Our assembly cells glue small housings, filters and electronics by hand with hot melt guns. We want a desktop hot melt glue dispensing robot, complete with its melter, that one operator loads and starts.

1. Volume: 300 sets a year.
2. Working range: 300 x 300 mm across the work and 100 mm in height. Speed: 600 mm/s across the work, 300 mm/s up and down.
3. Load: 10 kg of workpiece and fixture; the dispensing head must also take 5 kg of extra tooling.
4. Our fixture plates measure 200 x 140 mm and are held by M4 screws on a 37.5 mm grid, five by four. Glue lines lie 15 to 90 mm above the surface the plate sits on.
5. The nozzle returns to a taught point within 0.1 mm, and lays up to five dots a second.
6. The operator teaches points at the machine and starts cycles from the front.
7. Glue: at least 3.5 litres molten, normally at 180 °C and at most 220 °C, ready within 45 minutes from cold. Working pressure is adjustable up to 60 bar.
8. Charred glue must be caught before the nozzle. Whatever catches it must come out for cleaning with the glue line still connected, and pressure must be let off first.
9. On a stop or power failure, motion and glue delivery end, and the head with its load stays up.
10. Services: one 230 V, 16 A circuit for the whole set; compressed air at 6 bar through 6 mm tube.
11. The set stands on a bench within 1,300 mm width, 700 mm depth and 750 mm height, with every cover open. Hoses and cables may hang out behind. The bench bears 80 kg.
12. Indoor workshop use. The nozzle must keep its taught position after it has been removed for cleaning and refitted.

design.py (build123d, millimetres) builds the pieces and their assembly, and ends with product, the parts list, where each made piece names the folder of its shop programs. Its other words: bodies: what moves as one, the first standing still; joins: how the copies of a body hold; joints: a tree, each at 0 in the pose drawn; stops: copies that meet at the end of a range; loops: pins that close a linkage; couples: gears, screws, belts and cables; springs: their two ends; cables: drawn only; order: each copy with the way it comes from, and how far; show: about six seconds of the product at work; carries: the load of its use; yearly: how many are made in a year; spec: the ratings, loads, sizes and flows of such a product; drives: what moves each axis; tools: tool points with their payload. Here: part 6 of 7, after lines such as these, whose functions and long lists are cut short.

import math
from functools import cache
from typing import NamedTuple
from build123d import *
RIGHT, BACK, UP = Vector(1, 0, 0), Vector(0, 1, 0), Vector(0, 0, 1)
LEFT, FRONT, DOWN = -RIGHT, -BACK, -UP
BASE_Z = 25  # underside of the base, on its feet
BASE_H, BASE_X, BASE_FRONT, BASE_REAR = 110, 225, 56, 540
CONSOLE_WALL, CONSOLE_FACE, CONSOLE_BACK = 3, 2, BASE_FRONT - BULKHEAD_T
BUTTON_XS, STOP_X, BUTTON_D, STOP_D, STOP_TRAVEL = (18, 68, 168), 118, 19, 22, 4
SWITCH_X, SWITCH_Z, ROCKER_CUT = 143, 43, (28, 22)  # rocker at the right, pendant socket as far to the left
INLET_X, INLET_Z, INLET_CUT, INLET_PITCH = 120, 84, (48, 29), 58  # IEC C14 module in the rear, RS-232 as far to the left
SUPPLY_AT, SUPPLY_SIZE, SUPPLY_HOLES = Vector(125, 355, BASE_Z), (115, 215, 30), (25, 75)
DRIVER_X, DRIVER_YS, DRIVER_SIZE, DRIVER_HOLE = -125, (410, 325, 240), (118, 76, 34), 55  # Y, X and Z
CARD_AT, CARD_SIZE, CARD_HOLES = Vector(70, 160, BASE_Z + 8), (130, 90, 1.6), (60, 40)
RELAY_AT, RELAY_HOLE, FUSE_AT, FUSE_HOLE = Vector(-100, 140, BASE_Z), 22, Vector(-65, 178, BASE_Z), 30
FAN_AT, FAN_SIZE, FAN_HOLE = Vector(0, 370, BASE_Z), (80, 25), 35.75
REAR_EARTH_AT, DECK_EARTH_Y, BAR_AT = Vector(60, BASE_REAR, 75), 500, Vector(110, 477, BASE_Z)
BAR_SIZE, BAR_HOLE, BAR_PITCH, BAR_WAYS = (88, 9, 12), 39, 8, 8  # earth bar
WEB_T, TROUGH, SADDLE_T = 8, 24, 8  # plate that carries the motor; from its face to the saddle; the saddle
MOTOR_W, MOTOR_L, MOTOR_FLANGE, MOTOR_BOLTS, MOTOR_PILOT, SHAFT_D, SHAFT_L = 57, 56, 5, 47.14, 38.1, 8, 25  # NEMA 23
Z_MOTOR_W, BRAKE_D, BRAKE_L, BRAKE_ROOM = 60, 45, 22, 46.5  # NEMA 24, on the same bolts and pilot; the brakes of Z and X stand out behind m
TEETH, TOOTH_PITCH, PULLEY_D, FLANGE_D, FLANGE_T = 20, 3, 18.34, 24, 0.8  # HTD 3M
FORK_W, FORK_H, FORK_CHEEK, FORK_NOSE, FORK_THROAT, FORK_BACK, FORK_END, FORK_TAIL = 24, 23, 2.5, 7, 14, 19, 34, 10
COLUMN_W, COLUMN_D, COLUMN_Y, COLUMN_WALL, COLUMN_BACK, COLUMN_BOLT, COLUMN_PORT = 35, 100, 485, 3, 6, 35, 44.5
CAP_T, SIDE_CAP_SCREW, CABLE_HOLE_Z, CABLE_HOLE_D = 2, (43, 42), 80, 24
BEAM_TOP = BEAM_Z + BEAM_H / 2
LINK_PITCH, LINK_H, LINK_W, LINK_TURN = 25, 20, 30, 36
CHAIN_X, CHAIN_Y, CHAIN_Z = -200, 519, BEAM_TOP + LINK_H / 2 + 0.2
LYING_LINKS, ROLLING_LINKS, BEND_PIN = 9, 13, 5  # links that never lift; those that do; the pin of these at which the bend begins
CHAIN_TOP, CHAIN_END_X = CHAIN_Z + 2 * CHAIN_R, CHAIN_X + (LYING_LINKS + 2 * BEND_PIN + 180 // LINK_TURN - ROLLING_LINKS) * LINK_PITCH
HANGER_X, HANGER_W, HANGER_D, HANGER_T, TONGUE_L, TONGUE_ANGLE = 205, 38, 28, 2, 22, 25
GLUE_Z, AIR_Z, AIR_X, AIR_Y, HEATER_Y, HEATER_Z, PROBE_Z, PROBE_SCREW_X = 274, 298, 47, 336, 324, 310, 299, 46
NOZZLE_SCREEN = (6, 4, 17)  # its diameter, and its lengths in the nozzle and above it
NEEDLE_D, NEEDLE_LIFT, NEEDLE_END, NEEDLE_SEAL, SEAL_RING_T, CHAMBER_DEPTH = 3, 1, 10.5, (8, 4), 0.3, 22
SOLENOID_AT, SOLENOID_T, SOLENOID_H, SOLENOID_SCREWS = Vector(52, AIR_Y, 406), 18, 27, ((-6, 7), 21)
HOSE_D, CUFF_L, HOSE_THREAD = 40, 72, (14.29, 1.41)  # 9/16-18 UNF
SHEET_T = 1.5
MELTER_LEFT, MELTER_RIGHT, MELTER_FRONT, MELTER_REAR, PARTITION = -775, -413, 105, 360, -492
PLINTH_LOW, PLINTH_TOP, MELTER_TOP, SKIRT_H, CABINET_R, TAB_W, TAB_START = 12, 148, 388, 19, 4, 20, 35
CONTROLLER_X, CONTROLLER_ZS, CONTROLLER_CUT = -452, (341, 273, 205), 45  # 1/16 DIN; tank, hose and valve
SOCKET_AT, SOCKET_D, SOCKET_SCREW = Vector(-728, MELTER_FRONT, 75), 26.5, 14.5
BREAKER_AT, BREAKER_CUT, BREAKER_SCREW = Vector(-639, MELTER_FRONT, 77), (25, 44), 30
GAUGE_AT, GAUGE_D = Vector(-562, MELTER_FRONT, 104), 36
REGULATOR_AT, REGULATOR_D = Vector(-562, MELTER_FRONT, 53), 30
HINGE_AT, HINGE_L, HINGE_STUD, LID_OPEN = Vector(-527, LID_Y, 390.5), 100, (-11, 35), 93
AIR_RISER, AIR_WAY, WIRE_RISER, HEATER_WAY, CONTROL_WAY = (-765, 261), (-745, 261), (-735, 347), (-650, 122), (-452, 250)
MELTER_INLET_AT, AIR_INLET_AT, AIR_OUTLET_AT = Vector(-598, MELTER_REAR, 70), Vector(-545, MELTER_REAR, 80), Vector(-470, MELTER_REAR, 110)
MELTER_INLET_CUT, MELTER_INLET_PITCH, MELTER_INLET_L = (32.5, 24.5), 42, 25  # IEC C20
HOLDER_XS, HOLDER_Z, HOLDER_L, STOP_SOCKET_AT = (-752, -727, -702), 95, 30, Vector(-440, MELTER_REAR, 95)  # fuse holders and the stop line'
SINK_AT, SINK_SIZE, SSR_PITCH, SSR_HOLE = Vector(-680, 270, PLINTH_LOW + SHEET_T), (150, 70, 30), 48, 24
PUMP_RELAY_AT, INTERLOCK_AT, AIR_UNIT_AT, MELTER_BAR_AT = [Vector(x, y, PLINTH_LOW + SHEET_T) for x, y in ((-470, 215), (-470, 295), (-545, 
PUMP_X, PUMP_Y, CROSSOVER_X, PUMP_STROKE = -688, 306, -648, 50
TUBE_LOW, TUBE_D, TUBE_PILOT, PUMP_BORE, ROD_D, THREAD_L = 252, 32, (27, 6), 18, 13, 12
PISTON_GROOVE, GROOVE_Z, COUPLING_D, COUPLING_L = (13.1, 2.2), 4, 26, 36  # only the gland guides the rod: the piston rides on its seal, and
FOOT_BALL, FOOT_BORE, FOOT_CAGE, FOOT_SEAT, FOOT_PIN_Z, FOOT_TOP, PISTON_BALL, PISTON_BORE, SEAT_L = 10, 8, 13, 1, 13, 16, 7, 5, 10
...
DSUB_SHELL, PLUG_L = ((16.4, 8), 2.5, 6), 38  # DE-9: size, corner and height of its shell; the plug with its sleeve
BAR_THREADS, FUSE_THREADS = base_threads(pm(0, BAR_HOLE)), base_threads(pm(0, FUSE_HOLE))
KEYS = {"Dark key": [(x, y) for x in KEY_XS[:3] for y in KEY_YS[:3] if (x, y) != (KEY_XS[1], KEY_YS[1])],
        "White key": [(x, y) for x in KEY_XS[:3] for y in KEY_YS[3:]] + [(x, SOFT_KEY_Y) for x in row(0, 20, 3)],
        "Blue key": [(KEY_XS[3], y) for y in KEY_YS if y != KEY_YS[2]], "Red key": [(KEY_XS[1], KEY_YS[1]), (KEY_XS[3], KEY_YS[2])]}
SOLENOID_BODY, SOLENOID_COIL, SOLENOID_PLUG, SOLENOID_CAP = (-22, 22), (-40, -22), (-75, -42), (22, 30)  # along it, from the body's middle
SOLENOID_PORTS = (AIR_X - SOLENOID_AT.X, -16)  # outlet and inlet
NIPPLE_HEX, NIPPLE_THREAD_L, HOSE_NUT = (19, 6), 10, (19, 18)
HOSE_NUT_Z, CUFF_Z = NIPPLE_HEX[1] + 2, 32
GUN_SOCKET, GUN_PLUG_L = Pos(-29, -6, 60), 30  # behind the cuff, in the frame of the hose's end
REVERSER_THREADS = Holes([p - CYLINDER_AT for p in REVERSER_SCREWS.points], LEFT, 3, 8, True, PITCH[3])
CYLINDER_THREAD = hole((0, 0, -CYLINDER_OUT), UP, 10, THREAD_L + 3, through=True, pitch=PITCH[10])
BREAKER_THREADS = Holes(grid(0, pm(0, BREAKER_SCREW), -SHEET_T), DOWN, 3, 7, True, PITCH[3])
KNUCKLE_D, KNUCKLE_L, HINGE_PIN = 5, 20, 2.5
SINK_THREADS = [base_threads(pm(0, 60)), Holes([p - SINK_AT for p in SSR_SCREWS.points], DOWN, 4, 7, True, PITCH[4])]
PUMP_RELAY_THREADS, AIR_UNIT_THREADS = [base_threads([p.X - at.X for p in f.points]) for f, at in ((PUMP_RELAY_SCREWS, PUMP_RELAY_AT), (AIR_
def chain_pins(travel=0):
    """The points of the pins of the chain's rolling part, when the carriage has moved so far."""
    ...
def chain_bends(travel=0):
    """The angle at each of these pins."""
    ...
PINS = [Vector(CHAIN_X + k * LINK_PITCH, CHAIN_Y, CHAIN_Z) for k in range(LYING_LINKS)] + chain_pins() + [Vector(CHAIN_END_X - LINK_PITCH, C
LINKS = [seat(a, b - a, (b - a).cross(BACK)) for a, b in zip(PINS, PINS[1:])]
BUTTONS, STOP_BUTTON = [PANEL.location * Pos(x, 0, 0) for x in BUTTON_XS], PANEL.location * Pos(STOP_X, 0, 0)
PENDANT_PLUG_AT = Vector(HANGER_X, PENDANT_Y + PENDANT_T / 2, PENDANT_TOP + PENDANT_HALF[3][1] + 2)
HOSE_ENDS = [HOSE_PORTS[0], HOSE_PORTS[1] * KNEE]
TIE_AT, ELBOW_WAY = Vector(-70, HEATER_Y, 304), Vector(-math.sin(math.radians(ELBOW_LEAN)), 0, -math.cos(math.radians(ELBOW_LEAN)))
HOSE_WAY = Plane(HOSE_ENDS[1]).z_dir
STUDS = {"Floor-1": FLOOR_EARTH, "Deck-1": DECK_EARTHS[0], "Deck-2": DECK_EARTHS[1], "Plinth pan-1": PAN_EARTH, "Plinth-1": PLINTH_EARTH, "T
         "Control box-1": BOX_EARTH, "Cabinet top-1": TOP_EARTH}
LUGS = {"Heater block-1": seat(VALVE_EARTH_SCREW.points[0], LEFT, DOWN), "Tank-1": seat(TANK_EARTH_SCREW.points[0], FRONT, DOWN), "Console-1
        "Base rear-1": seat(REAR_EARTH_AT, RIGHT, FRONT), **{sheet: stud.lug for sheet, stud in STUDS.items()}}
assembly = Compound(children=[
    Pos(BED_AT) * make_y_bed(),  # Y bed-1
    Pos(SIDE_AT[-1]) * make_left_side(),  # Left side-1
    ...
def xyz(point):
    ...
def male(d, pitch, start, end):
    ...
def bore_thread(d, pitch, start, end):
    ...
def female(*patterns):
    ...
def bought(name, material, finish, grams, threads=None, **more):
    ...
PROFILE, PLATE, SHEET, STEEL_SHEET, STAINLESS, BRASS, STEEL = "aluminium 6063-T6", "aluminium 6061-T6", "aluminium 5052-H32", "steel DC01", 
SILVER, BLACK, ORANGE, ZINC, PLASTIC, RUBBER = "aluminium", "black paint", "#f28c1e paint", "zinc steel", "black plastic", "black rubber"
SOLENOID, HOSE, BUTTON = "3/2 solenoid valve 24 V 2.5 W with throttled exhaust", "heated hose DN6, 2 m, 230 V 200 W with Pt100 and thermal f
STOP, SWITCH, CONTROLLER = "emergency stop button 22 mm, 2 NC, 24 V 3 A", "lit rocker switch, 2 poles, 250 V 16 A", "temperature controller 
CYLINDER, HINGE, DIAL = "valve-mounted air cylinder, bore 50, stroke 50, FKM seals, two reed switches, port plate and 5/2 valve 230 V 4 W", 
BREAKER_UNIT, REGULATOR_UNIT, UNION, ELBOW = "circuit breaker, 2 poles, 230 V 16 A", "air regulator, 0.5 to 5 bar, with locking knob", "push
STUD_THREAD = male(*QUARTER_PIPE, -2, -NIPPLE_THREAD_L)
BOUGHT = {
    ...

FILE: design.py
    "Hose nut": bought(HOSE, STEEL, "chrome", 38, bore_thread(*HOSE_THREAD, HOSE_NUT_Z, HOSE_NUT_Z + NIPPLE_THREAD_L - 2)),
    "Hose cuff": bought(HOSE, "PA6-GF30", "#282837 plastic", 110),
    "Gun socket": bought(HOSE, "PA6-GF30", "#282837 plastic", 9),
    "Gun plug": bought("keyed round plug 18 mm with cord grip, 4 poles and leading earth, 250 V 5 A", "PA6-GF30", PLASTIC, 9),
    "Cable tie": bought("cable tie 2.5 mm, heat stabilised", "PA6", PLASTIC, 0.2, flexible=True),
    "Valve heater": bought("cartridge heater 8 x 31 with M10x1 bush and thermal fuse, 230 V 200 W", STAINLESS, "steel", 18, male(*FINE_10, 0, -6)),
    "Valve probe": bought("temperature probe Pt100, 4 x 30", STAINLESS, "steel", 4),
    "Tank probe": bought("temperature probe Pt100, 5 x 37", STAINLESS, "steel", 6),
    "Needle seal": bought("rod seal 3 x 8 x 4, FKM", "rubber FKM", RUBBER, 0.3),
    "Seal ring": bought("push-in retaining ring for bore 8", "stainless spring steel 301", "steel", 0.07, flexible=True),
    "Rod seal": bought("rod seal 13 x 19 x 5, FKM", "rubber FKM", RUBBER, 1.2),
    "Piston seal": bought("piston seal 18 x 13.1 x 2.2, FKM with a PTFE face", "rubber FKM", RUBBER, 0.5),
    "Coupling": bought("floating rod coupling M10", STEEL, ZINC, 100, bore_thread(10, PITCH[10], 0, THREAD_L + 3) + male(10, PITCH[10], COUPLING_L + THREAD_L, COUPLING_L)),
    "Controller": bought(CONTROLLER, "PC", "#2d3232 plastic", 130),
    "Controller window": bought(CONTROLLER, "acrylic", "#3c4646 plastic", 1),
    "Controller clip": bought("panel clip for a 48 x 48 controller", "acetal (POM)", "white plastic", 6),
    "Hose socket": bought("round socket 26 mm, 9 poles, 250 V 10 A", "PA6-GF30", PLASTIC, 28),
    "Hose plug": bought("round plug 26 mm, 9 poles, 250 V 10 A", "PA6-GF30", PLASTIC, 35),
    "Breaker": bought(BREAKER_UNIT, "PA6", PLASTIC, 210, female(BREAKER_THREADS)),
    "Breaker handle": bought(BREAKER_UNIT, "PA6", "grey plastic", 1),
    "Gauge": bought(DIAL, STEEL_SHEET, "chrome", 60, male(GAUGE_D, 1.5, 0, -12)),
    "Gauge dial": bought(DIAL, SHEET, "white paint", 2),
    "Gauge pointer": bought(DIAL, SHEET, BLACK, 0.1),
    "Gauge ring": bought(DIAL, "PA6", PLASTIC, 3, bore_thread(GAUGE_D, 1.5, 0, 6)),
    "Regulator": bought(REGULATOR_UNIT, "zinc", "#55595a plastic", 170, male(REGULATOR_D, 1.5, -SHEET_T, 9)),
    "Regulator ring": bought(REGULATOR_UNIT, "PA6", "#55595a plastic", 4, bore_thread(REGULATOR_D, 1.5, 0, 7)),
    "Bulkhead union": bought(UNION, BRASS, "chrome", 20, male(12, 1, 0, -12)),
    "Union nut": bought("panel nut M12x1", BRASS, "chrome", 4, bore_thread(12, 1, 0, 4)),
    "Air filter": bought("air filter with bowl and drain, on a bulkhead stem for 6 mm tube", PLATE, SILVER, 110, male(12, 1, 0, -12)),
    "Fuse holder": bought("panel fuse holder 5 x 20, 250 V 16 A, with its fuse", "PBT-GF30", PLASTIC, 6, male(12, 1, 0, -12)),
    "Bulkhead elbow": bought(ELBOW, BRASS, "chrome", 24, male(*FINE_10, 0, -10)),
    "Elbow nut": bought(ELBOW, BRASS, "chrome", 3, bore_thread(*FINE_10, 0, 4)),
    "Knob": bought("knob 24 mm with M5 bush", "bakelite", PLASTIC, 12, bore_thread(5, PITCH[5], 0, 11)),
    "Fixed leaf": bought(HINGE, STEEL_SHEET, BLACK, 31, [{"male": True, "d": 4, "pitch": PITCH[4], "from": xyz(p), "to": xyz(p + DOWN * 7)} for p in grid(HINGE_STUD[0], pm(0, HINGE_STUD[1]), -KNUCKLE_D / 2)]),
    "Lid leaf": bought(HINGE, STEEL_SHEET, BLACK, 25),
    "Lid pad": bought("self-adhesive silicone bumper 8 x 5", "silicone", RUBBER, 0.3),
    "Heat sink": bought("heat sink 150 x 70 x 30 for three relays", PROFILE, SILVER, 490, female(*SINK_THREADS)),
    "Solid state relay": bought("solid state relay 240 V 25 A", "PBT-GF30", PLASTIC, 95),
    "Fuse block": bought("fuse block 32 V with fuses of 10, 3 and 1 A", "PA6", "grey plastic", 90, female(FUSE_THREADS)),
    "Pump relay": bought("latching relay on its base, coils 230 V 2 W, 5 A", "PC", "grey plastic", 95, female(PUMP_RELAY_THREADS)),
    "Interlock relay": bought("relay on its base, coil 24 V 0.9 W, contact 250 V 5 A", "PC", "grey plastic", 80, female(PUMP_RELAY_THREADS)),
    "Air unit": bought("3/2 shut-off solenoid valve 230 V 4 W, which vents its outlet when off", PLATE, SILVER, 200, female(AIR_UNIT_THREADS)),
    "Tank heater": bought("cartridge heater 12.5 x 92, 230 V 500 W", STAINLESS, "steel", 55),
    "Cut-out": bought("self-holding thermal cut-out 235 C, 250 V 16 A, with M4 stud", BRASS, "steel", 10, male(4, PITCH[4], 0, -6)),
    "Lagging": bought("glass fibre felt 13 mm with silicone adhesive, for 260 C", "felt", "light grey felt", 180),
    "Heat mat": bought("glass fibre felt 10 mm with silicone adhesive, for 260 C", "felt", "light grey felt", 26),
    "Fill seal": bought("self-adhesive silicone sponge strip 9 x 11, for 260 C", "silicone", "grey rubber", 18),
    "Air cylinder": bought(CYLINDER, PROFILE, SILVER, 560, female(REVERSER_THREADS)),
    "Cylinder rod": bought(CYLINDER, "steel C45", "chrome", 260, female(CYLINDER_THREAD)),
    "Port plate": bought(CYLINDER, PLATE, SILVER, 65),
    "Reversing valve": bought(CYLINDER, PLATE, BLACK, 130),
    "Foot ball": {"bought": f"BALL {FOOT_BALL}", "rattles": True},
    "Piston ball": {"bought": f"BALL {PISTON_BALL}", "rattles": True},
    "Inlet screen": bought("suction strainer, bore 20", "stainless steel 304", "steel", 5),
    "Filter screen": bought(f"filter element {SPIGOT_D} x {FILTER_L}, 100 mesh", "stainless steel 304", "steel", 7),
    "Nozzle screen": bought(f"nozzle screen {NOZZLE_SCREEN[0]} x {NOZZLE_SCREEN[1] + NOZZLE_SCREEN[2]}, 100 mesh, made to order", "stainless steel 304", "steel", 1.2),
    "Relief valve": bought("cartridge relief valve M14x1.5, 80 bar, with FKM rings", STAINLESS, "steel", 42, male(*RELIEF_THREAD, 0, -8)),
    "Drain valve": bought("drain ball valve with spout, stud G1/4 ISO 1179, for 100 bar at 250 C", STAINLESS, "steel", 105, STUD_THREAD),
    "Port plug": bought("screw plug M10x1 with FKM ring", STEEL, ZINC, 7, male(*FINE_10, 0, -7)),

    **{f.name: {"bought": f.size, **({"material": "rubber FKM"} if "ORING" in f.size else {})} for f in Fasteners.every},
    SOCKET_SCREWS.name: bought("D-sub jack post 4-40 with M3 stud", BRASS, "chrome", 1, male(3, PITCH[3], 0, -SOCKET_SCREWS.length)),
    BLOCK_DOWELS.name: {"bought": BLOCK_DOWELS.size, "material": STAINLESS},  # they cross the heat barrier
}


def copies(name, *numbers):
    return [f"{name}-{k}" for k in numbers]


def each(name, count):
    return copies(name, *range(1, count + 1))


def first(names):
    return [f"{n}-1" for n in names.split(", ")]


def pair(name, axis):
    return copies(name, 2 * axis.index - 1, 2 * axis.index)


# ================================================================ bodies and joints
LINK_COPIES = ["End link-1", *[f"Inner link-{(k + 1) // 2}" if k % 2 else f"Outer link-{k // 2}" for k in range(1, len(LINKS) - 1)], "End link-2"]
ROLLING = [f"link {k + 1}" for k in range(ROLLING_LINKS)]
KEY_COPIES = [c for name, points in KEYS.items() for c in each(name, len(points))]
MOTORS = {Y_AXIS: ("Stepper stator-1", "Stepper rotor-1", "Motor brake-1"), X_AXIS: ("Stepper stator-2", "Stepper rotor-2", "Motor brake-2"), Z_AXIS: ("Z stepper stator-1", "Z stepper rotor-1", "Z brake-1")}
BODIES = {
    "frame": [],
    "table": ["Y saddle-1", "Table-1", *each("Table riser", 2), *each("Y block", 4)],
    "carriage": [*first("X saddle, Chain bracket, Z housing, Z top cap, Z bottom cap, Z cover, Motor box, Motor box floor, Z rail, Z spring, Z buffer spacer, Valve connector"),
                 *each("X block", 4), "Spring post-2", "End link-2", "Box grommet-1"],
    "head": [*first("Z saddle, Z plate, Spring arm, Spring post, Valve bracket, Heat barrier, Heater block, Air block, Valve body, Air cap, Seat plate, Nozzle, Nozzle screen, Valve seat, Stroke screw, Closing spring, "
                    "Solenoid spacer, Solenoid body, Solenoid coil, Solenoid cap, Plug elbow, Exhaust elbow, Air fitting, Hose nipple, Hose nut, Hose cuff, Valve heater, Valve probe"),
             *each("Z block", 2), *each("Needle seal", 2), *each("Seal ring", 2), *first("Earth lug, Lock washer, Profile ring, Gun socket, Gun plug, Cable tie")],
    "needle": first("Needle, Needle piston"),
    "pump rod": first("Pump rod, Piston seat, Piston ball, Piston seal, Coupling, Cylinder rod"),
    "lid": [*first("Lid, Lid leaf, Knob"), *KNOB_SCREW.copies],
    "pendant": [*first("Pendant case, Pendant screen, Pendant loop"), "Pendant plug-2", *KEY_COPIES],
    "stop button": ["Stop mushroom-1"],
    **{f"{a.name} rotor": [MOTORS[a][1], f"Pulley-{a.index}"] for a in AXES},
    **{f"{a.name} idler": copies("Idler wheel", a.index) + pair("Outer ring", a) for a in AXES},
    **{body: [copy] for body, copy in zip(ROLLING, LINK_COPIES[LYING_LINKS:])},
}
for a in AXES:
    BODIES[a.moving] += [f"{n}-{a.index}" for n in ("Belt clamp", "Clamp plate", "Home flag")]
    BODIES[a.fixed] += [f"{n}-{a.index}" for n in ("Idler fork", "Bearing spacer", "Home sensor", "Web grommet")] + [*MOTORS[a][::2], f"{a.name} belt-1", *pair("Inner ring", a), *pair("Shim", a), *pair("Buffer", a)]
for f in Fasteners.every:
    BODIES[f.body] += f.copies * (f is not KNOB_SCREW)


def joint(name, kind, on, moves, at, axis, span=None, **more):
    return {"name": name, "type": kind, "on": on, "moves": moves, "at": xyz(at), "axis": xyz(axis), **({"range": list(span)} if span else {}), **more}


SLIDES = {Y_AXIS: (Y_SADDLE_AT, BACK), X_AXIS: (X_SADDLE_AT, RIGHT), Z_AXIS: (Z_SADDLE_AT, UP)}
ENDS = {a: [round(t * way.dot(a.along), 2) for t in a.travel] for a, (_, way) in SLIDES.items()}  # at the buffers, just beyond the controller's 300 x 300 x 100
TONGUE = FRONT * math.cos(math.radians(TONGUE_ANGLE)) + UP * math.sin(math.radians(TONGUE_ANGLE))
JOINTS = [
    *[joint(a.name, "slide", a.fixed, a.moving, at, way, sorted(ENDS[a])) for a, (at, way) in SLIDES.items()],
    *[joint(f"{a.name} rotor", "hinge", a.fixed, f"{a.name} rotor", a.motor.position, a.out) for a in AXES],
    *[joint(f"{a.name} idler", "hinge", a.fixed, f"{a.name} idler", a.idler.position + a.out * FORK_H / 2, a.out) for a in AXES],
    joint("needle", "slide", "head", "needle", PISTON_AT, UP, (0, NEEDLE_LIFT)),
    joint("pump", "slide", "frame", "pump rod", PUMP_TOP, UP, pm(0, PUMP_STROKE / 2)),
    joint("lid", "hinge", "frame", "lid", HINGE_AT, BACK, (0, LID_OPEN), holds_by="hand"),  # open, it leans past centre on its stop
    joint("pendant", "slide", "frame", "pendant", HANGER_AT, TONGUE, (0, 60), lifts_off=True, comes_out=True),  # X homes and runs its whole stroke with the pendant hung
    joint("stop button", "slide", "frame", "stop button", STOP_BUTTON.position, -PANEL.z_dir, (0, STOP_TRAVEL), holds_by=["Stop switch-1", "Stop mushroom-1"]),  # the unit latches when pressed
    # The links that lie on the beam count as frame, and the others' own stops are given as ranges
    *[joint(body, "hinge", on, body, pin, FRONT, (round(-0.3 - bent, 2), round(LINK_TURN + 2 - bent, 2)), limp=on != "frame")
      for on, body, pin, bent in zip(["frame", *ROLLING], ROLLING, chain_pins(), chain_bends())],
]
STOPS = [{"joint": name, "at": at, "between": list(between)} for name, at, *between in (
    *[(a.name, end, f"{a.name} saddle-1", buffer) for a in AXES for end, buffer in zip(ENDS[a], pair("Buffer", a))],
    ("needle", 0, "Needle-1", "Valve seat-1"), ("needle", NEEDLE_LIFT, "Needle-1", "Stroke screw-1"),
    *[("pump", end, "Cylinder rod-1", "Air cylinder-1") for end in pm(0, PUMP_STROKE / 2)],
    ("lid", 0, "Lid-1", "Lid pad-1"), ("lid", LID_OPEN, "Lid-1", "Cabinet top-1"),
    *[("stop button", end, "Stop mushroom-1", "Stop switch-1") for end in (0, STOP_TRAVEL)])]
DEGREES_A_MM = 360 / (TEETH * TOOTH_PITCH)
COUPLES = [couple for a, (_, way) in SLIDES.items() for couple in (
    {"follows": f"{a.name} rotor", "drive": a.name, "ratio": round(-DEGREES_A_MM * way.dot(a.along), 3), "between": [f"Pulley-{a.index}", f"Belt clamp-{a.index}"], "belt": f"{a.name} belt-1"},
    {"follows": f"{a.name} idler", "drive": f"{a.name} rotor", "between": [f"Idler wheel-{a.index}", f"Pulley-{a.index}"], "belt": f"{a.name} belt-1"})]
CLINCHED = {"Floor-1": [CARD_POSTS], "Chain bracket-1": [CHAIN_END_NUTS], "Plinth-1": [HOSE_SOCKET_NUTS, MELTER_INLET_NUTS], "Plinth pan-1": PAN_NUTS, "Tank cabinet-1": [CABINET_NUTS, TOP_SIDE_NUTS, TOP_FRONT_NUT],
            "Rear panel-1": [*PANEL_NUTS, TOP_REAR_NUTS], "Control box-1": [BOX_NUTS, BOX_CAP_NUTS], "Cabinet top-1": [GUARD_NUTS]}
for sheet, earthing in STUDS.items():
    CLINCHED.setdefault(sheet, []).append(earthing.stud)
DOWELLED = {"Y bed-1": BED_DOWELS, "Left side-1": COLUMN_DOWELS[:1], "Right side-1": COLUMN_DOWELS[1:], "Beam-1": BEAM_DOWELS, "Y saddle-1": [RISER_DOWELS], "X saddle-1": [HOUSING_DOWELS],
            "Z saddle-1": [Z_PLATE_DOWELS], "Valve bracket-1": [BRACKET_DOWELS], "Heater block-1": [BLOCK_DOWELS, BODY_DOWELS], "Valve body-1": [SEAT_DOWELS]}
# Screws on the three axes and their drives go in with threadlocker; the pump's and the needle's threads with a locking sealant for 250 C
JOINS = [
    *[[copy, sheet, "press"] for sheet, sets in CLINCHED.items() for f in sets for copy in f.copies],
    *[[a.axle.copies[0], f"Idler fork-{a.index}", "press"] for a in AXES],
    *[[ring, f"Idler wheel-{a.index}", "press"] for a in AXES for ring in pair("Outer ring", a)],
    *[[dowel, riser, "press"] for dowel, riser in zip(TABLE_DOWELS.copies, each("Table riser", 2))],
    *[[dowel, piece, "press"] for piece, sets in DOWELLED.items() for f in sets for dowel in f.copies],
    *[[ring, "Valve body-1", "press"] for ring in each("Seal ring", 2)],
    *[[clip, body, "clamp"] for clip, body in zip(each("Controller clip", 3), each("Controller", 3))],
    *[[panel, half, "weld"] for panel in each("Guard panel", 2) for half in each("Guard half", 2)],
    *[[pad, "Cabinet top-1", "glue"] for pad in each("Lid pad", 2)],
    ["Guard half-1", "Guard half-2", "weld"], ["Lid leaf-1", "Lid-1", "weld"], ["Lagging-1", "Tank-1", "glue"], ["Heat mat-1", "Plinth-1", "glue"], ["Rocker housing-1", "Console-1", "snap"],
    [FOOT_PIN.copies[0], "Foot valve-1", "press"], ["Inlet screen-1", "Foot valve-1", "press"], ["Filter screen-1", "Filter plug-1", "press"],
    ["Pendant plug-1", "D-sub socket-1", "press"], ["Pendant plug-2", "Pendant case-1", "press"],  # pushed on, and held by their thumb screws
    ["Valve seat-1", "Nozzle-1", "press"], ["Nozzle screen-1", "Nozzle-1", "press"], ["Fill seal-1", "Cabinet top-1", "glue"], ["Drip tray-1", "Plinth-1", "rests"],
    ["Hose plug-1", "Hose socket-1", "press"], ["Gun plug-1", "Gun socket-1", "press"],  # pushed on, and held by their coupling rings
    ["Gauge pointer-1", "Gauge dial-1", "press"],  # it turns on the gauge's movement
]


# ================================================================ order of assembly
def put(names, way=None, travel=60, **more):
    names = names.split(", ") if isinstance(names, str) else list(names)
    names = [n if n[0] == "@" or n[-1].isdigit() else f"{n}-1" for n in names]
    return [{"put": names, **({"from": xyz(way), "travel": travel} if way is not None else {}), **more}]


def fit(*sets, travel=40):
    return [step for f in sets for step in put(f.copies, -f.way, f.length + travel)]


def group(name, *parts):
    return [{"group": name, "steps": sum(parts, [])}]


def drive_parts(a):
    """Motor with its pulley, idler, and clamp, each built on the bench."""
    k, rings = a.index, list(zip(pair("Inner ring", a), pair("Outer ring", a)))
    return (group(f"{a.name} motor", put(MOTORS[a]), put(f"Pulley-{k}", a.out, 30), fit(a.set_screw, travel=20))
            + group(f"{a.name} wheel", put(f"Idler wheel-{k}"), put(rings[0], -a.out, 20), put(f"Bearing spacer-{k}", a.out, 20), put(rings[1], a.out, 20))
            + group(f"{a.name} idler", put(f"Idler fork-{k}"), put(f"@{a.name} wheel", -a.along, 40), put(pair("Shim", a), -a.along, 40), fit(a.axle, travel=10))
            + group(f"{a.name} clamp", put(f"Belt clamp-{k}"), put(f"Clamp plate-{k}", a.across, 20), fit(a.clamp_screws)))


def drive_steps(a):
    """The belt is threaded round pulley and idler, and its ends go under the clamp's plate before that is tightened"""
    return (put(f"@{a.name} motor", -a.out, 100) + fit(a.motor_screws, travel=70) + put(f"@{a.name} idler", a.out) + fit(a.fork_screws) + put(f"@{a.name} clamp", a.out)
            + put(f"{a.name} belt", in_place="wound") + put(f"Home sensor-{a.index}", a.along, 180) + fit(a.sensor_screws) + put(f"Web grommet-{a.index}", a.out))


def idler_buffer(a):
    return put(f"{a.name} buffer spacer", -a.along, 15) + put(pair("Buffer", a)[0], -a.along, 15)


def motor_buffer(a):
    return put(pair("Buffer", a)[1], a.along, 15)


def flag_steps(a):
    return put(f"Home flag-{a.index}", a.along, 40) + fit(a.flag_screws)


def clinch(sheet):
    return put(sheet) + [step for f in CLINCHED[sheet] for step in put(f.copies, -f.way, 15)]


def earth(piece):
    k, way = list(LUGS).index(piece) + 1, Plane(LUGS[piece]).z_dir
    return put(f"Lock washer-{k}", way, 15) + put(f"Earth lug-{k}", way, 15) + (fit(STUDS[piece].nut, travel=15) if piece in STUDS else [])


def bond(screws):
    before = len(LUGS) + sum(len(f.points) for f in BONDING[:BONDING.index(screws)])
    return put([f"Lock washer-{before + k + 1}" for k in range(len(screws.points))], -screws.way, 15) + fit(screws)


def fitting(name, ring, way):
    """A fitting with the ring that it holds captive."""
    return group(name.lower(), put(name), put(f"Profile ring-{ring}", way, 20))


def both_sides(name, screws):
    return [step for k, side in enumerate(SIDES) for step in put(f"{name}-{k + 1}", RIGHT * side, 30) + fit(screws[k])]


Y_UNIT = [
    *drive_parts(Y_AXIS),
    *group("Y saddle", put("Y saddle"), flag_steps(Y_AXIS), fit(RISER_DOWELS), put(each("Table riser", 2), UP, 30), fit(RISER_SCREWS, TABLE_DOWELS)),
    *group("front end", put("Y end block-1"), idler_buffer(Y_AXIS)), *group("rear end", put("Y end block-2"), motor_buffer(Y_AXIS)),
    *put("Y bed"), *fit(*BED_DOWELS), *put(each("Y rail", 2), UP), *fit(Y_RAIL_SCREWS), *put(copies("Y block", 2, 4), FRONT, 200), *put(copies("Y block", 1, 3), FRONT, 140), *drive_steps(Y_AXIS),
    *put("@Y saddle", UP), *fit(Y_BLOCK_SCREWS, Y_AXIS.clamp_bolts), *put("@front end, @rear end", UP), *fit(Y_END_SCREWS, Y_AXIS.tension_screw),
]
BASE = [
    *put("Bulkhead", FRONT), *fit(BED_FRONT_SCREWS), *put("Left side", LEFT), *put("Right side", RIGHT), *fit(BULKHEAD_SCREWS, *COLUMN_DOWELS),
    *[step for deck in each("Deck", 2) for step in group(deck.lower(), clinch(deck), earth(deck)) + put(f"@{deck.lower()}", BACK, 500)],
    *put(copies("Slot nut", 1, 2, 5, 6), BACK, 120), *put(copies("Slot nut", 3, 4, 7, 8), BACK, 50),
    *group("rear", put("Base rear"), earth("Base rear-1"), fit(REAR_EARTH_SCREW)), *put("@rear", BACK), *fit(CORNER_SCREWS, BED_REAR_SCREWS), *both_sides("Rear cap", REAR_CAP_SCREWS),
    *put("Rear grommet", FRONT, 20), *put("Mains inlet-1, D-sub socket-2", BACK), *fit(INLET_SCREWS, SERIAL_SCREWS),
    *[step for k in (1, 2, 3) for step in group(f"button {k}", put([f"Push button-{k}", f"Button cap-{k}"]))],
    *group("console", put("Console"), put([f"@button {k}" for k in (1, 2, 3)], PANEL.z_dir), put("Stop switch, Stop mushroom", PANEL.z_dir), put([*each("Button nut", 3), "Stop nut"], -PANEL.z_dir, 36),
           put("Rocker housing, Rocker", FRONT), put("D-sub socket-1", FRONT), fit(SOCKET_SCREWS), earth("Console-1"), fit(CONSOLE_EARTH_SCREW)),
    *put("@console", FRONT), *fit(CONSOLE_SCREWS), *both_sides("Cheek", CHEEK_SCREWS),
    *put("Y cover", UP), *put("Y end plate-1", FRONT), *put("Y end plate-2", BACK), *fit(*Y_PLATE_SCREWS, *Y_COVER_SCREWS), *put("Table", UP), *fit(TABLE_SCREWS),
]
GANTRY = [
    *drive_parts(X_AXIS),
    *group("X saddle", put("X saddle"), flag_steps(X_AXIS), fit(HOUSING_DOWELS)),
    *group("beam", put("Beam"), put(each("X rail", 2), FRONT), fit(X_RAIL_SCREWS), put(copies("X block", 1, 2), RIGHT, 260), put(copies("X block", 3, 4), RIGHT, 210), drive_steps(X_AXIS),
           put("@X saddle", FRONT), fit(X_BLOCK_SCREWS, X_AXIS.clamp_bolts), put("Hanger", DOWN), fit(HANGER_SCREWS), put("Beam back", BACK), fit(BACK_SCREWS, *BEAM_DOWELS)),
    *put("Left column", LEFT), *fit(COLUMN_BOLTS[0]), *put("Side grommet, Beam grommet", RIGHT), *put("Stop connector-1", BACK), *put("@beam", RIGHT), *fit(BEAM_BOLTS[0]),
    *put("Right column", RIGHT), *fit(COLUMN_BOLTS[1], BEAM_BOLTS[1], X_AXIS.tension_screw), *idler_buffer(X_AXIS), *motor_buffer(X_AXIS), *both_sides("Side cap", SIDE_CAP_SCREWS),
    *put("Column cap, Cable cap", UP), *fit(COLUMN_CAP_SCREWS), *put("Column grommet", UP), *put("X cover", FRONT), *fit(X_COVER_SCREWS),
]
FLOOR = [  # last, with all leads long enough to be plugged in while it lies beside the base
    *group("floor", clinch("Floor-1"), put(each("Foot", 4), DOWN), fit(FOOT_NUTS), put(["Power supply", "Stop relay", "Fuse block", "Earth bar-1", "Fan", "Motion card", *each("Stepper driver", 3)], UP), earth("Floor-1"),
           fit(SUPPLY_SCREWS, DRIVER_SCREWS, RELAY_SCREWS, FUSE_SCREWS, BAR_SCREWS, FAN_SCREWS, CARD_SCREWS)),
    *put("@floor", DOWN, 80), *fit(FLOOR_SCREWS),
]
Z_UNIT = [
    *drive_parts(Z_AXIS), *group("chain end", clinch("Chain bracket-1")),
    *group("Z housing", put("Z housing"), put("Z rail", FRONT), fit(Z_RAIL_SCREWS), put("Z block-2", DOWN, 220), put("Z block-1", DOWN, 160), drive_steps(Z_AXIS), put("Spring post-2", FRONT),
           put("Z bottom cap", DOWN), fit(Z_END_SCREWS[1], Z_AXIS.tension_screw), put("Motor box", BACK, 80), put("Z top cap", UP), fit(Z_END_SCREWS[0], BOX_TOP_SCREWS), idler_buffer(Z_AXIS), motor_buffer(Z_AXIS),
           put("Motor box floor", DOWN), fit(BOX_LOW_SCREWS), put("Valve connector", LEFT), put("Box grommet", BACK),
           put("@chain end", BACK), fit(CHAIN_BRACKET_SCREWS), put("End link-2", BACK), fit(CHAIN_END_SCREWS)),
    *put("@Z housing", FRONT, 140), *fit(HOUSING_SCREWS), *put("Z spring", FRONT),
    *group("Z saddle", put("Z saddle"), flag_steps(Z_AXIS), put("Spring arm", BACK), fit(ARM_SCREWS, Z_PLATE_DOWELS), put("Spring post-1", BACK)),
    *put("@Z saddle", FRONT), *fit(Z_BLOCK_SCREWS, Z_AXIS.clamp_bolts), *put("Z cover", FRONT), *fit(Z_COVER_SCREWS),
    *put("End link-1", UP), *fit(CHAIN_SCREWS), *put(LINK_COPIES[1:-1], in_place="opened"),
]
VALVE = [
    *group("needle", put("Needle piston"), put("Needle", DOWN, 20), fit(NEEDLE_NUT, PISTON_RING, travel=15)),
    *group("nozzle", put("Nozzle"), put("Valve seat", UP, 45), put("Nozzle screen", UP, 25)), *group("bracket", put("Valve bracket"), fit(BRACKET_DOWELS)), *fitting("Hose nipple", 1, RIGHT),
    *group("valve body", put("Valve body"), put("Needle seal-1", DOWN), put("Seal ring-1", DOWN), put("Needle seal-2", UP), put("Seal ring-2", UP),
           fit(SEAT_DOWELS, SEAT_RING), put("Seat plate", DOWN), fit(SEAT_PLATE_SCREWS, NOZZLE_RING), put("@nozzle", DOWN),
           put("@needle", UP, 110), put("Closing spring", UP), put("Air cap", UP), fit(AIR_CAP_SCREWS), fit(LOCK_NUT), put("Stroke screw", UP)),
    *group("valve", put("Heater block"), fit(BLOCK_DOWELS, BODY_DOWELS), put("Heat barrier", BACK), put("@bracket", BACK), fit(BLOCK_SCREWS, GLUE_RING, AIR_RING), put("@valve body", RIGHT), fit(BODY_SCREWS, FEED_RING),
           put("Air block", UP), fit(AIR_BLOCK_SCREWS), put("Air fitting", UP), put("Valve heater, Valve probe, @hose nipple", LEFT), earth("Heater block-1"),
           fit(PROBE_SCREW, VALVE_EARTH_SCREW), put("Z plate", BACK), fit(BRACKET_SCREWS)),
    *put("@valve", FRONT, 100), *fit(Z_PLATE_SCREWS), *put("Solenoid spacer", FRONT), *put("Solenoid body, Solenoid coil, Solenoid cap, Plug elbow, Exhaust elbow", FRONT), *fit(SOLENOID_BOLTS),
    *group("pendant", put(["Pendant case", "Pendant screen", "Pendant loop", *KEY_COPIES]), put("Pendant plug-2", DOWN, 20)), *put("@pendant", TONGUE), *put("Pendant plug-1", FRONT),
]
PUMP = [
    *group("rod", put("Pump rod"), put("Piston ball", DOWN, 30), put("Piston seat", DOWN, 30), put("Piston seal", DOWN, 20)),
    *group("foot", put("Foot valve"), put("Foot ball", UP, 30), fit(FOOT_PIN), put("Inlet screen", DOWN, 20)),
    *group("pump", put("Pump head"), put("Port plug-2", RIGHT), put("@rod", DOWN, 170), put("Pump tube", DOWN, 110), put("@foot", DOWN), put("Rod seal", UP, 130), put("Gland", UP, 130),
           put("Crossover", DOWN), put("Pump plate", UP, 120), fit(HEAD_SCREWS), put("Coupling", UP, 30), put(each("Cylinder stay", 4), UP),
           put("Air cylinder, Cylinder rod, Port plate, Reversing valve", UP), fit(CYLINDER_BOLTS, REVERSER_SCREWS)),
    *group("filter", put("Filter plug"), put("Filter screen", FRONT)),
    *group("manifold", put("Manifold"), fit(TANK_RING, RETURN_RING, FILTER_RING), put("@filter", BACK), put("Relief valve, Port plug-3", LEFT), put("Port plug-1", RIGHT)),
    *group("tank", put("Tank"), put([*each("Tank heater", 4), "Tank probe"], FRONT, 110), fit(HEATER_SCREWS, TANK_PROBE_SCREW), put("Cut-out", DOWN), earth("Tank-1"), fit(TANK_EARTH_SCREW),
           put("@pump", UP, 200), fit(RIM_SCREWS), put(CROSSOVER_RING.copies, DOWN, 20), put("@manifold", DOWN), fit(MANIFOLD_SCREWS),  # the manifold goes onto the crossover's ring in sight, and finds its own place
           put(each("Tank post", 4), DOWN), put("Lagging", in_place="wound")),
]

MELTER = [
    *[step for k in (1, 2, 3) for step in group(f"controller {k}", put([f"Controller-{k}", f"Controller window-{k}"]))],
    *group("plinth", clinch("Plinth-1"), put("Heater grommet, Control grommet, Riser grommet-1, Riser grommet-2", UP), put("Hose socket", FRONT), put("Breaker, Breaker handle", BACK),
           put(["Melter inlet", "Bulkhead union", "Air filter", "Stop connector-2", *each("Fuse holder", 3)], BACK), put([*each("Union nut", 5), "Connector nut"], FRONT, 36),
           earth("Plinth-1"), fit(HOSE_SOCKET_SCREWS, BREAKER_SCREWS, MELTER_INLET_SCREWS), put("Heat mat", UP)),
    *group("cabinet", clinch("Tank cabinet-1"), earth("Tank cabinet-1")), *group("rear panel", clinch("Rear panel-1")),
    *group("control box", clinch("Control box-1"), earth("Control box-1"), put([f"@controller {k}" for k in (1, 2, 3)], FRONT, 100), put(each("Controller clip", 3), BACK, 90)),
    *group("lid", put("Lid"), put("Lid leaf, Fixed leaf", DOWN), put("Knob", UP), fit(KNOB_SCREW)),
    *group("top", clinch("Cabinet top-1"), earth("Cabinet top-1"), put(each("Lid pad", 2) + copies("Riser grommet", 3, 4), UP), put("Fill seal", DOWN), put("@lid", UP), fit(HINGE_NUTS)),
    *group("guard", put("Guard half-1"), put("Guard half-2", LEFT), put("Guard panel-1", FRONT), put("Guard panel-2", BACK), put("Bulkhead elbow", FRONT), put("Elbow nut", BACK, 30)),
    *group("pan", clinch("Plinth pan-1"), put(each("Melter foot", 4), DOWN), fit(MELTER_FOOT_NUTS), put("Heat sink, Pump relay, Interlock relay, Air unit, Earth bar-2", UP), earth("Plinth pan-1"), put(each("Solid state relay", 3), UP),
           fit(*PAN_UNIT_SCREWS, SSR_SCREWS)),
    *fitting("Bent nipple", 2, FRONT), *fitting("Drain valve", 3, FRONT),
    *group("melter", put("@plinth"), put("@tank", UP), fit(POST_SCREWS, travel=140), put("Gauge, Gauge dial, Gauge pointer", FRONT), put("Gauge ring, Regulator", BACK), put("Regulator ring", FRONT),
           put("@cabinet", FRONT, 300), fit(CABINET_SCREWS), put("@rear panel", BACK), fit(*PANEL_SCREWS), put("@drain valve, @bent nipple", BACK),
           put("@control box", RIGHT, 100), fit(BOX_SCREWS),
           put("@top", UP, 260), fit(TOP_FRONT_SCREW, travel=15),  # this screw is driven with the lid open
           fit(TOP_SIDE_SCREWS), bond(TOP_REAR_SCREWS), put("Control cap", UP), bond(BOX_CAP_SCREWS),
           put("@guard", UP, 240), bond(GUARD_SCREWS),
           put("@pan", DOWN, 100), fit(*PAN_SCREWS)),
    *put("@melter", LEFT), *put("Drip tray", BACK, 80), *put("Hose nut-1, Hose cuff-1, Gun socket", LEFT), *put("Gun plug", LEFT), *put("Cable tie", in_place="tied"),
    *put("Hose nut-2, Hose cuff-2", HOSE_WAY), *put("Hose plug", FRONT),  # the hose between its cuffs is among the cables
]


def stroke(start, end, pump, step=2):
    """A straight move of the carriage, with its chain, while the pump feeds."""
    count = abs(end - start) // step
    for k in range(1, count + 1):
        x = start + (end - start) * k / count
        links = {body: round(bent - drawn, 3) for body, bent, drawn in zip(ROLLING, chain_bends(x), chain_bends())}
        yield {"move": {"X": x, "pump": round(pump[0] + (pump[1] - pump[0]) * k / count, 2), **links}, "seconds": round(1.2 / count, 3), "steady": True}


SHOW = [{"move": {"Y": 115}, "seconds": 0.7}, {"move": {"Z": -28}, "seconds": 0.4}, {"move": {"needle": NEEDLE_LIFT}, "seconds": 0.1}, *stroke(0, -150, (0, 24)),
        {"move": {"Y": 215, "pump": 8}, "seconds": 0.8, "steady": True}, *stroke(-150, 0, (8, -16)), {"move": {"Y": 115, "pump": 0}, "seconds": 0.8, "steady": True},
        {"move": {"needle": 0}, "seconds": 0.1}, {"move": {"Z": 35}, "seconds": 0.5}, {"move": {"Y": 0, "Z": 0}, "seconds": 0.7}]


# ================================================================ cables, hose and tubes
# A cable holds all the cores of its load. Ties hold the cables at both ends of the chain and beside each grommet; the two mains cords unplug
# Robot
#   230 V, 2 A: rear inlet with its 4 A fuse -> rocker (both poles) -> supply. Earth: inlet -> earth bar -> floor, supply, console, rear and both decks, each on a terminal of its own.
#   Sides, bulkhead and bed are earthed through their screws, whose threads and seats are kept bare in anodising.
#   24 V, 14.6 A from the supply to the fuse block. 1 A fuse: fan, and the stop circuit: stop button (NC) -> relay coil, and by the stop line the melter's interlock relay.
#   10 A fuse -> the relay's first contact -> the three drivers (4.2 A peak each, 8.4 A in all). Cores of 1.5 mm2 from the supply to the relay, 1 mm2 on to each driver.
#   3 A fuse -> motion card J1 (0.5 A), and -> the relay's second contact -> the Y and X brakes (0.42 A each), and J2, which feeds the outputs for valve and Z brake behind a 1 A fuse on the card.
#   The lead to J1 ends in a JST VH plug and the lead to J2 in a Molex Micro-Fit 3.0, so neither fits the other's socket.
#   5 V, 1 A from the card's converter, behind its 1 A fuse on the 24 V side: processor, step and direction outputs, RS-232, pendant.
#   Y, X, Z motor (2.8 A): drivers 1, 2, 3, each by four cores of 0.75 mm2; X up the left column, Z on through the chain.
#   Y and X brake: a thin core beside those from the relay to the driver, joined there to two thin cores in the motor's cable, whose cores have thin-walled insulation.
#   Z brake (0.42 A): card output J13, by the column and the chain. It is lifted only while the Z driver holds, and falls in when the relay drops or the mains fail.
#   Y, X, Z home sensor: card inputs J4, J5, J6, three cores each. Buttons and stop state: card input J7.
#   Solenoid (0.1 A): card output J3, by the column and the chain to the connector on the motor box, then by the white lead.
#   Pendant: card J11 -> front socket -> yellow cable. Serial socket in the rear: card J12.
# Melter
#   230 V, 10.6 A: rear inlet -> 16 A breaker (both poles) -> three fuse holders in the rear.
#   Cores of 1.5 mm2 from the inlet to the holders, and on to the tank's cut-out. Only the live core links the holders; the neutrals are joined by crimped splices there and at the cut-out.
#   Earth: inlet -> earth bar -> pan, plinth, cabinet, top, control box, tank, and by the hose to the valve, each on a terminal of its own.
#   12 A fuse -> relay 1 -> cut-out -> four tank heaters, 8.7 A. 3.15 A fuse -> relays 2 and 3 -> socket -> hose (0.9 A), and by the gun plug the valve heater (0.9 A).
#   2 A fuse -> controllers 1 to 3, which read the probes of tank, hose and valve and switch relays 1 to 3. Their set points end at 220 C.
#   The three controllers' ready contacts and the interlock relay's contact, in series -> air unit, and the latching relay, which the reed switches throw and which feeds the reversing valve.
#   So the stop button, like the breaker, vents the pump's cylinder.
# Air, 6 bar: filter on the rear -> air unit -> regulator (5 bar at most) and gauge -> reversing valve; and air unit -> rear union -> solenoid -> needle valve.
# Glue: tank -> pump -> filter -> hose -> valve. The hose is ordered for 100 bar at 220 C. The drain valve opens the filter's chamber, and lets off the pressure into the drip tray before plug, hose or nozzle is undone.
# In the tank's cabinet and under the guard, tubes are PTFE, bent no tighter than 35; there and at the valve, wires have silicone and glass braid.
# The straight tube from the solenoid to the valve's air fitting is PTFE too.
def cable(d, finish, *way):
    """Points of a cable's way; a body's name holds for the points after it, and a direction for the point before it."""
    body, through = "frame", []
    for item in way:
        if isinstance(item, str):
            body = item
        elif isinstance(item, Vector) and abs(item.length - 1) < 1e-6:
            through[-1].append(xyz(item))
        else:
            through.append([body, xyz(item)])
    return {"d": d, "finish": finish, "through": through}


GREY, RED, EARTH, WHITE, BLUE = "grey rubber", "red rubber", "green rubber", "white rubber", "blue rubber"
POWER_CABLE, DRIVER_CABLE = 6, 5  # across two cores of 1.5 mm2, and two of 1 mm2
CARD_TOP, DRIVER_TOP = CARD_AT.Z + CARD_SIZE[2], BASE_Z + 22
CARD_PLUGS = {"J1": (50, 39), "J2": (32, 39), "J3": (14, 39), "J4": (-8, 39), "J5": (-25, 39), "J6": (-42, 39), "J7": (20, -39), "J8": (-59, 22), "J9": (-59, 0), "J10": (-59, -22),
              "J11": (-20, -39), "J12": (59, 0), "J13": (3, 39)}  # where the card's plugs stand
SUPPLY_FRONT = SUPPLY_AT.Y - SUPPLY_SIZE[1] / 2 + 8


def card(name):
    return Vector(CARD_AT.X + CARD_PLUGS[name][0], CARD_AT.Y + CARD_PLUGS[name][1], CARD_TOP)


def supply(terminal):
    return Vector(SUPPLY_AT.X + 42 - 14 * terminal, SUPPLY_FRONT, BASE_Z + 18)


def driver_plug(axis, x):
    return Vector(DRIVER_X + x, DRIVER_YS[axis.index - 1] - DRIVER_SIZE[1] / 2 + 6, DRIVER_TOP)


def lug_end(piece):
    return (LUGS[piece] * Pos(18, 0, 2.5)).position


def earth_bar(at, way):
    """One terminal of an earth bar, entered from above."""
    return at + (row(0, BAR_PITCH, BAR_WAYS)[way], 0, BAR_SIZE[2])


def arch(a, b, z, radius=20):
    """Up from one terminal, across, and down to another."""
    across = Vector(b.X - a.X, b.Y - a.Y, 0).normalized()
    return a, UP, Vector(a.X, a.Y, z) + across * radius, across, Vector(b.X, b.Y, z) - across * radius, across, b, DOWN


def up_the_column(dx, dy):
    """Through the side of the base into the left column."""
    y = COLUMN_Y + dy
    return (-175, y, CABLE_HOLE_Z + dx), LEFT, (-BASE_X, y, CABLE_HOLE_Z + dx), LEFT, (dx - COLUMN_MID, y, CABLE_HOLE_Z + 25), UP, (dx - COLUMN_MID, y, 300), UP


def through_the_chain(dy, lift=0):
    """On up the column, in a loop to the chain, and through its links."""
    middles = [((a + b) / 2 + (0, dy, 0) + way.cross(BACK) * lift, way) for a, b in zip(PINS, PINS[1:]) for way in [(b - a).normalized()]]
    bodies = ["frame"] * LYING_LINKS + ROLLING + ["carriage"]
    loop = [(-COLUMN_MID - lift, COLUMN_Y + dy, BEAM_TOP - 5), UP, *[(x, y + dy, z + lift) for x, y, z in ((-251, COLUMN_Y, 494), (-271, 493, 503), (-250, 508, 516), (-218, CHAIN_Y, 504))]]
    links = [item for body, middle in list(zip(bodies, middles))[:1] + list(zip(bodies, middles))[LYING_LINKS - 1:] for item in (body, *middle)]
    return *up_the_column(-lift, dy), *loop, *links


def into_the_box(dy):
    return *through_the_chain(dy), (BOX_WAY.X + 28, CHAIN_Y + dy, CHAIN_TOP), LEFT, BOX_WAY + (-dy, 0, 0), FRONT


def into_the_beam(dx, dy):
    y, z = MOTOR_WAY[0] + dy, MOTOR_WAY[1]
    return *up_the_column(dx, y - COLUMN_Y), (dx - COLUMN_MID, y, z - 24), UP, (-BASE_X, y, z), RIGHT, (-160, y, z), RIGHT


def motor_socket(axis):
    return (axis.motor * Pos((Z_MOTOR_W if axis is Z_AXIS else MOTOR_W) / 2 + 5, 0, 6 - MOTOR_L)).position


RELAY_TOP, INLET_BACK, ROCKER_BACK = RELAY_AT + UP * 45, Vector(INLET_X, REAR_FACE - 40, INLET_Z), Vector(SWITCH_X, CONSOLE_FACE + 20, SWITCH_Z)
STOP_BACK, BUTTON_BACKS = (STOP_BUTTON * Pos(0, 0, -36)).position, [(b * Pos(0, 0, -34)).position for b in BUTTONS]
DRIVE_FUSE, CARD_FUSE, STOP_FUSE = [FUSE_AT + (x, 0, 40) for x in row(0, 22, 3)]
ROBOT_CABLES = [
    cable(6, GREY, INLET_BACK + (8, 0, 0), FRONT, (165, 440, 90), FRONT, (165, 120, 85), FRONT, (150, BASE_FRONT, 66), FRONT, ROCKER_BACK + (7, 0, 4), FRONT),
    cable(6, GREY, ROCKER_BACK + (-7, 0, 4), BACK, (138, BASE_FRONT, 66), BACK, (155, 130, 72), BACK, (165, 225, 72), BACK, supply(0), DOWN),
    cable(3, EARTH, INLET_BACK + (-8, 0, 0), FRONT, (113, 495, 76), earth_bar(BAR_AT, 4), DOWN),
    cable(3, EARTH, lug_end("Floor-1"), RIGHT, (126, 500, 45), UP, (124, 488.5, 57), FRONT, earth_bar(BAR_AT, 5) + UP * 8, DOWN, earth_bar(BAR_AT, 5), DOWN),
    cable(3, EARTH, earth_bar(BAR_AT, 7), UP, (142, 455, 66), FRONT, (150, 290, 64), FRONT, supply(1), DOWN),
    cable(3, EARTH, earth_bar(BAR_AT, 0), UP, (70, 472, 58), LEFT, (54, 440, 42), FRONT, (54, 300, 40), FRONT, (-15, 225, 40), FRONT, (-15, 120, 40), FRONT, (5, 62, 39), lug_end("Console-1"), LEFT),
    cable(3, EARTH, lug_end("Base rear-1"), RIGHT, (95, 520, 75), FRONT, (98, 492, 66), earth_bar(BAR_AT, 2), DOWN),
    cable(3, EARTH, lug_end("Deck-1"), FRONT, (-108, 452, 112), (-50, 452, 88), RIGHT, (50, 452, 88), RIGHT, (86, 472, 70), earth_bar(BAR_AT, 1), DOWN),
    cable(3, EARTH, lug_end("Deck-2"), FRONT, (128, 462, 110), DOWN, earth_bar(BAR_AT, 6), DOWN),
    cable(POWER_CABLE, RED, *arch(supply(6), CARD_FUSE + (0, 12, 0), 92)),
    cable(POWER_CABLE, RED, DRIVE_FUSE + (0, 12, 0), UP, (-89, 168, 87), RELAY_TOP + (9, 7, 0), DOWN),
    cable(4, RED, *arch(CARD_FUSE + (4, -10, 0), card("J1"), 84)),
    cable(4, RED, CARD_FUSE + (-4, -10, 0), UP, (-77, 154, 90), RELAY_TOP + (14, 0, 0), DOWN),
    cable(4, RED, *arch(RELAY_TOP + (10, -8, 0), card("J2"), 97)),
    cable(2, RED, *arch(STOP_FUSE + (-4, -10, 0), RELAY_TOP + (3, -8, 0), 92)),
    cable(2, RED, *arch(STOP_FUSE + (4, -10, 0), FAN_AT + (-2, -39, FAN_SIZE[1]), 80)),
    cable(2, RUBBER, *arch(supply(5) + (2, 0, 0), FAN_AT + (2, -39, FAN_SIZE[1]), 70)),
    cable(3, RUBBER, RELAY_TOP + (-10, -8, 0), UP, (-135, 160, 94), (-165, 235, 90), BACK, (-160, 455, 88), BACK, *up_the_column(6, -3)[:6], (STOP_WAY.X, 495, 205), UP, STOP_WAY + FRONT * 8, BACK),
    cable(3, RUBBER, STOP_WAY + BACK * 5, BACK, (-255, 562, 235), LEFT, (-335, 575, 220), (-375, 570, 130), (-425, 480, 85), STOP_SOCKET_AT + BACK * 5, FRONT),
    *[cable(DRIVER_CABLE, RED, *arch(RELAY_TOP + (-12 + 5 * a.index, 8, 0), driver_plug(a, 10), 110 - 6 * a.index)) for a in AXES],
    *[cable(4, GREY, *arch(card(f"J{7 + a.index}"), driver_plug(a, 35), 84 - 5 * a.index)) for a in AXES],
    cable(4, RED, STOP_BACK + (-4, 0, 0), -PANEL.z_dir, (108, BASE_FRONT + 5, 78), BACK, (0, 100, 88), LEFT, (-85, 125, 88), LEFT, RELAY_TOP + (-2, -8, 0), DOWN),
    *[cable(2, GREY, p, -PANEL.z_dir, (p.X if abs(p.X - 60) > 15 else p.X + 14, BASE_FRONT + 5, 76 - 5 * lead), BACK, pin + (0, -16, 32 - 14 * lead), BACK, pin, DOWN)
      for k, back in enumerate([*BUTTON_BACKS[:2], STOP_BACK + (4, 0, 0), BUTTON_BACKS[2]]) for lead in (0, 1) for p, pin in [(back + (4 * lead - 2, 0, 0), card("J7") + (2.5 * (k + 4 * lead - 3.5), 0, 0))]],
    cable(4, GREY, (-SWITCH_X, CONSOLE_FACE + 9, SWITCH_Z), BACK, (-SWITCH_X, CONSOLE_BACK - 8, 62), (-135, 75, 62), (-40, 100, 58), RIGHT, (35, 110, 58), RIGHT, card("J11"), DOWN),
    cable(4, GREY, (-INLET_X, REAR_FACE - 9, INLET_Z), FRONT, (-INLET_X, BASE_REAR - 5, INLET_Z), FRONT, (-50, 445, 96), (50, 400, 96), (135, 190, 78), card("J12"), DOWN),
    cable(6, RUBBER, driver_plug(Y_AXIS, -10), UP, (-115, 400, 72), (-40, 425, 66), (0, 440, 56), motor_socket(Y_AXIS), BACK),
    cable(6, RUBBER, driver_plug(X_AXIS, -10), UP, (-140, 320, 74), BACK, (-140, 450, 74), BACK, (-155, 486, 74), *[(-175, 492, 74), LEFT, (-BASE_X, 490, 74), LEFT], (-COLUMN_MID - 6, 496, 105), UP,
          *into_the_beam(-6, -3)[6:], (-130, 505, 412), (-135, 522, 434), motor_socket(X_AXIS), LEFT),
    cable(6, RUBBER, driver_plug(Z_AXIS, -30), UP, (-155, 235, 80), BACK, (-155, 455, 80), BACK, *into_the_box(0), (3, 462, 562), (5, 455, 535), (22, 468, 523), motor_socket(Z_AXIS) + (-8, 0, 2), RIGHT),
    cable(3, RUBBER, card("J4"), UP, (45, 180, 92), (-20, 100, 85), Y_SENSOR_WAY + DOWN * WEB_T, UP, Y_SENSOR_WAY + UP * 2, UP, (Y_AXIS.sensor * Pos(0, -6.5, 12)).position, RIGHT),
    cable(3, RUBBER, card("J5"), UP, (30, 225, 90), (-60, 420, 86), (-140, 488, 86), (-175, 491, 86), LEFT, (-BASE_X, 491, 86), LEFT, (6 - COLUMN_MID, 497, 105), UP, *into_the_beam(6, 3)[6:],
          (180, 500, 405), RIGHT, X_SENSOR_WAY + BACK * (WEB_T + 3), FRONT, X_SENSOR_WAY + FRONT * 2, FRONT, (X_AXIS.sensor * Pos(4, 0, 8)).position, LEFT),
    cable(3, RUBBER, card("J6"), UP, (15, 225, 84), (-70, 420, 80), (-140, 476, 80), *into_the_box(-4.6), (9, 465, 570), (8, 438, 535), (42, 427, 521), (57, 425.5, 500), DOWN, (57, 425.5, 473), DOWN,
          SENSOR_WAY + BACK * WEB_T, FRONT, SENSOR_WAY, FRONT, (Z_AXIS.sensor * Pos(-4, 0, 7)).position, DOWN),
    cable(3, RUBBER, card("J3"), UP, (65, 225, 88), (-50, 425, 90), (-140, 494, 82), *into_the_box(4.6), (-2, 468, 565), (4, 458, 542), VALVE_WAY + RIGHT * 8, LEFT),
    cable(3, RUBBER, card("J13"), UP, (55, 225, 80), (-55, 430, 78), (-140, 482, 73), *through_the_chain(0, 4.6), (40, CHAIN_Y, CHAIN_TOP - 5), LEFT, (24, 521, 559), DOWN, (38, 520, 546),
          (Z_AXIS.motor * Pos(BRAKE_SOCKET)).position, FRONT),
    cable(3, WHITE, "carriage", VALVE_WAY + LEFT * 5, LEFT, (-30, 440, 515), (-20, 405, 480), (-20, 396, 440), DOWN, (-21, 392, 330), (-23, 376, 322), "head", (-26, 362, 390), (-33, 342, 412), SOLENOID_AT + (SOLENOID_PLUG[0], 0, 10), RIGHT),
    cable(6, "#f0a028 rubber", (-SWITCH_X, CONSOLE_FACE - PLUG_L, SWITCH_Z), FRONT, (-128, -58, 16), (-85, -60, 3.5), (-26, -42, 3.5), (67, 20, 3.5), (108, 0, 5), (155, -25, 47), (183, -22, 116),
          (214, 53, 141), (217, 206, 139), (214, 336, 139), (208, 392, 139), "pendant", PENDANT_PLUG_AT + DOWN * PLUG_L, (BACK + UP).normalized()),
]

HOSE_START, HOSE_END = [(place * Pos(0, 0, CUFF_Z + CUFF_L)).position for place in HOSE_ENDS[::-1]]
SSR_TOPS = [Vector(x, SINK_AT.Y, SINK_AT.Z + SINK_SIZE[2] + 23) for x in row(SINK_AT.X, SSR_PITCH, 3)]
FUSE_INS, FUSE_OUTS = [p + (0, 8 - HOLDER_L, 4.5) for p in HOLDERS], [p + FRONT * HOLDER_L for p in HOLDERS]
BREAKER_BACK, SOCKET_BACK, GUN_PLUG_END = BREAKER_AT + BACK * 61.5, SOCKET_AT + BACK * 16, (HOSE_ENDS[0] * GUN_SOCKET * Pos(0, 0, GUN_PLUG_L)).position
CONTROLLER_BACKS = [Vector(CONTROLLER_X, MELTER_FRONT + 80, z) for z in CONTROLLER_ZS]
PUMP_RELAY_TOP, INTERLOCK_TOP, AIR_UNIT_TOP, MELTER_INLET_BACK = PUMP_RELAY_AT + UP * 56, INTERLOCK_AT + UP * 56, AIR_UNIT_AT + UP * 84, MELTER_INLET_AT + FRONT * MELTER_INLET_L


def to_controller(k, dx, dy):
    """From the plinth up into the control box."""
    x, y = CONTROL_WAY[0] + dx, CONTROL_WAY[1] + dy
    return (x - 25, y, 105), (x, y, PLINTH_TOP - 8), UP, (x, y, PLINTH_TOP + 12), UP, (x, y - 10, CONTROLLER_ZS[k] - 15), CONTROLLER_BACKS[k] + (1.5 * dx, 0, dy), FRONT


def under_the_tank(dx, dy):
    """Down from the tank into the plinth."""
    x, y = HEATER_WAY[0] + dx, HEATER_WAY[1] + dy
    return (x, y, PLINTH_TOP + 12), DOWN, (x, y, PLINTH_TOP - 8), DOWN, (x, y + 25, 122), BACK


MELTER_CABLES = [
    # The hose loops freely behind the melter, and may bend no tighter than 200. For work at the left end of X, the melter is stood 220 or more from the column
    cable(HOSE_D - 2, RUBBER, HOSE_START, HOSE_WAY, (-662, 606, 399), (-731, 787, 439), (-725, 924, 399), (-661, 1016, 313), (-561, 1029, 214), (-464, 958, 139),
          (-409, 828, 114), Vector(5, -30, 1).normalized(), "head", (-365, 467, 259), Vector(10, -17, 6).normalized(), (-269, 373, 282), HOSE_END, RIGHT),
    cable(8, RUBBER, SOCKET_AT + FRONT * 44, FRONT, (-735, 48, 52), (-746, 72, 16), (-735, 120, 5), (-690, 365, 5), BACK, (-660, 450, 40), (-615, 490, 150),
          HOSE_START - HOSE_WAY * 20 + HOSE_WAY.cross(RIGHT) * HOSE_D / 2, -HOSE_WAY.cross(RIGHT)),
    *[cable(d, GREY, "head", start, LEFT, TIE_AT + UP * dz, LEFT, (-100, 338, 302 + dz), (-109, 353, 287 + dz), (-95, 358, 271 + dz), GUN_PLUG_END + UP * dz, RIGHT)
      for d, start, dz in ((5, HEATER_PORT + LEFT * 14, 2.5), (4, PROBE_PORT + LEFT * 10, -2))],
    cable(3, EARTH, "head", lug_end("Heater block-1"), LEFT, (-20, 354, 253), (-72, 356, 246), LEFT, (-86, 355, 256), UP, GUN_PLUG_END + (0, -3, -1), RIGHT),
    # The air tube's loop behind the melter is the slack for the head's whole stroke
    cable(6, RUBBER, AIR_OUTLET_AT + BACK * 8, BACK, (-470, 480, 105), BACK, (-520, 530, 120), LEFT, (-570, 480, 145), FRONT,
          "head", (-280, 370, 182), RIGHT, (-215, 366, 195), (-148, 366, 217), (-87, 368, 246), (-50, 374, 271)),
    cable(6, WHITE, "head", (-50, 374, 271), (-28, 372, 295), (-24, 370, 380), UP, (-22, 358, 402), (-5, 342, 401), (20, AIR_Y, 387), RIGHT, SOLENOID_AT + (SOLENOID_PORTS[1], 0, -3), UP),
    cable(6, WHITE, "head", SOLENOID_AT + (SOLENOID_PORTS[0], 0, -3), DOWN, AIR_PORT + UP * 6, DOWN),
    cable(POWER_CABLE, GREY, MELTER_INLET_BACK + (0, 0, 10), FRONT, (-600, 230, 95), FRONT, BREAKER_BACK + (0, 0, 25), FRONT),
    cable(POWER_CABLE, GREY, BREAKER_BACK, BACK, (-645, 215, 95), (-690, 315, 122), FUSE_INS[2], DOWN),
    *[cable(4, RED, a, UP, (a + b) / 2 + UP * 13, RIGHT, b, DOWN) for a, b in zip(FUSE_INS, FUSE_INS[1:])],
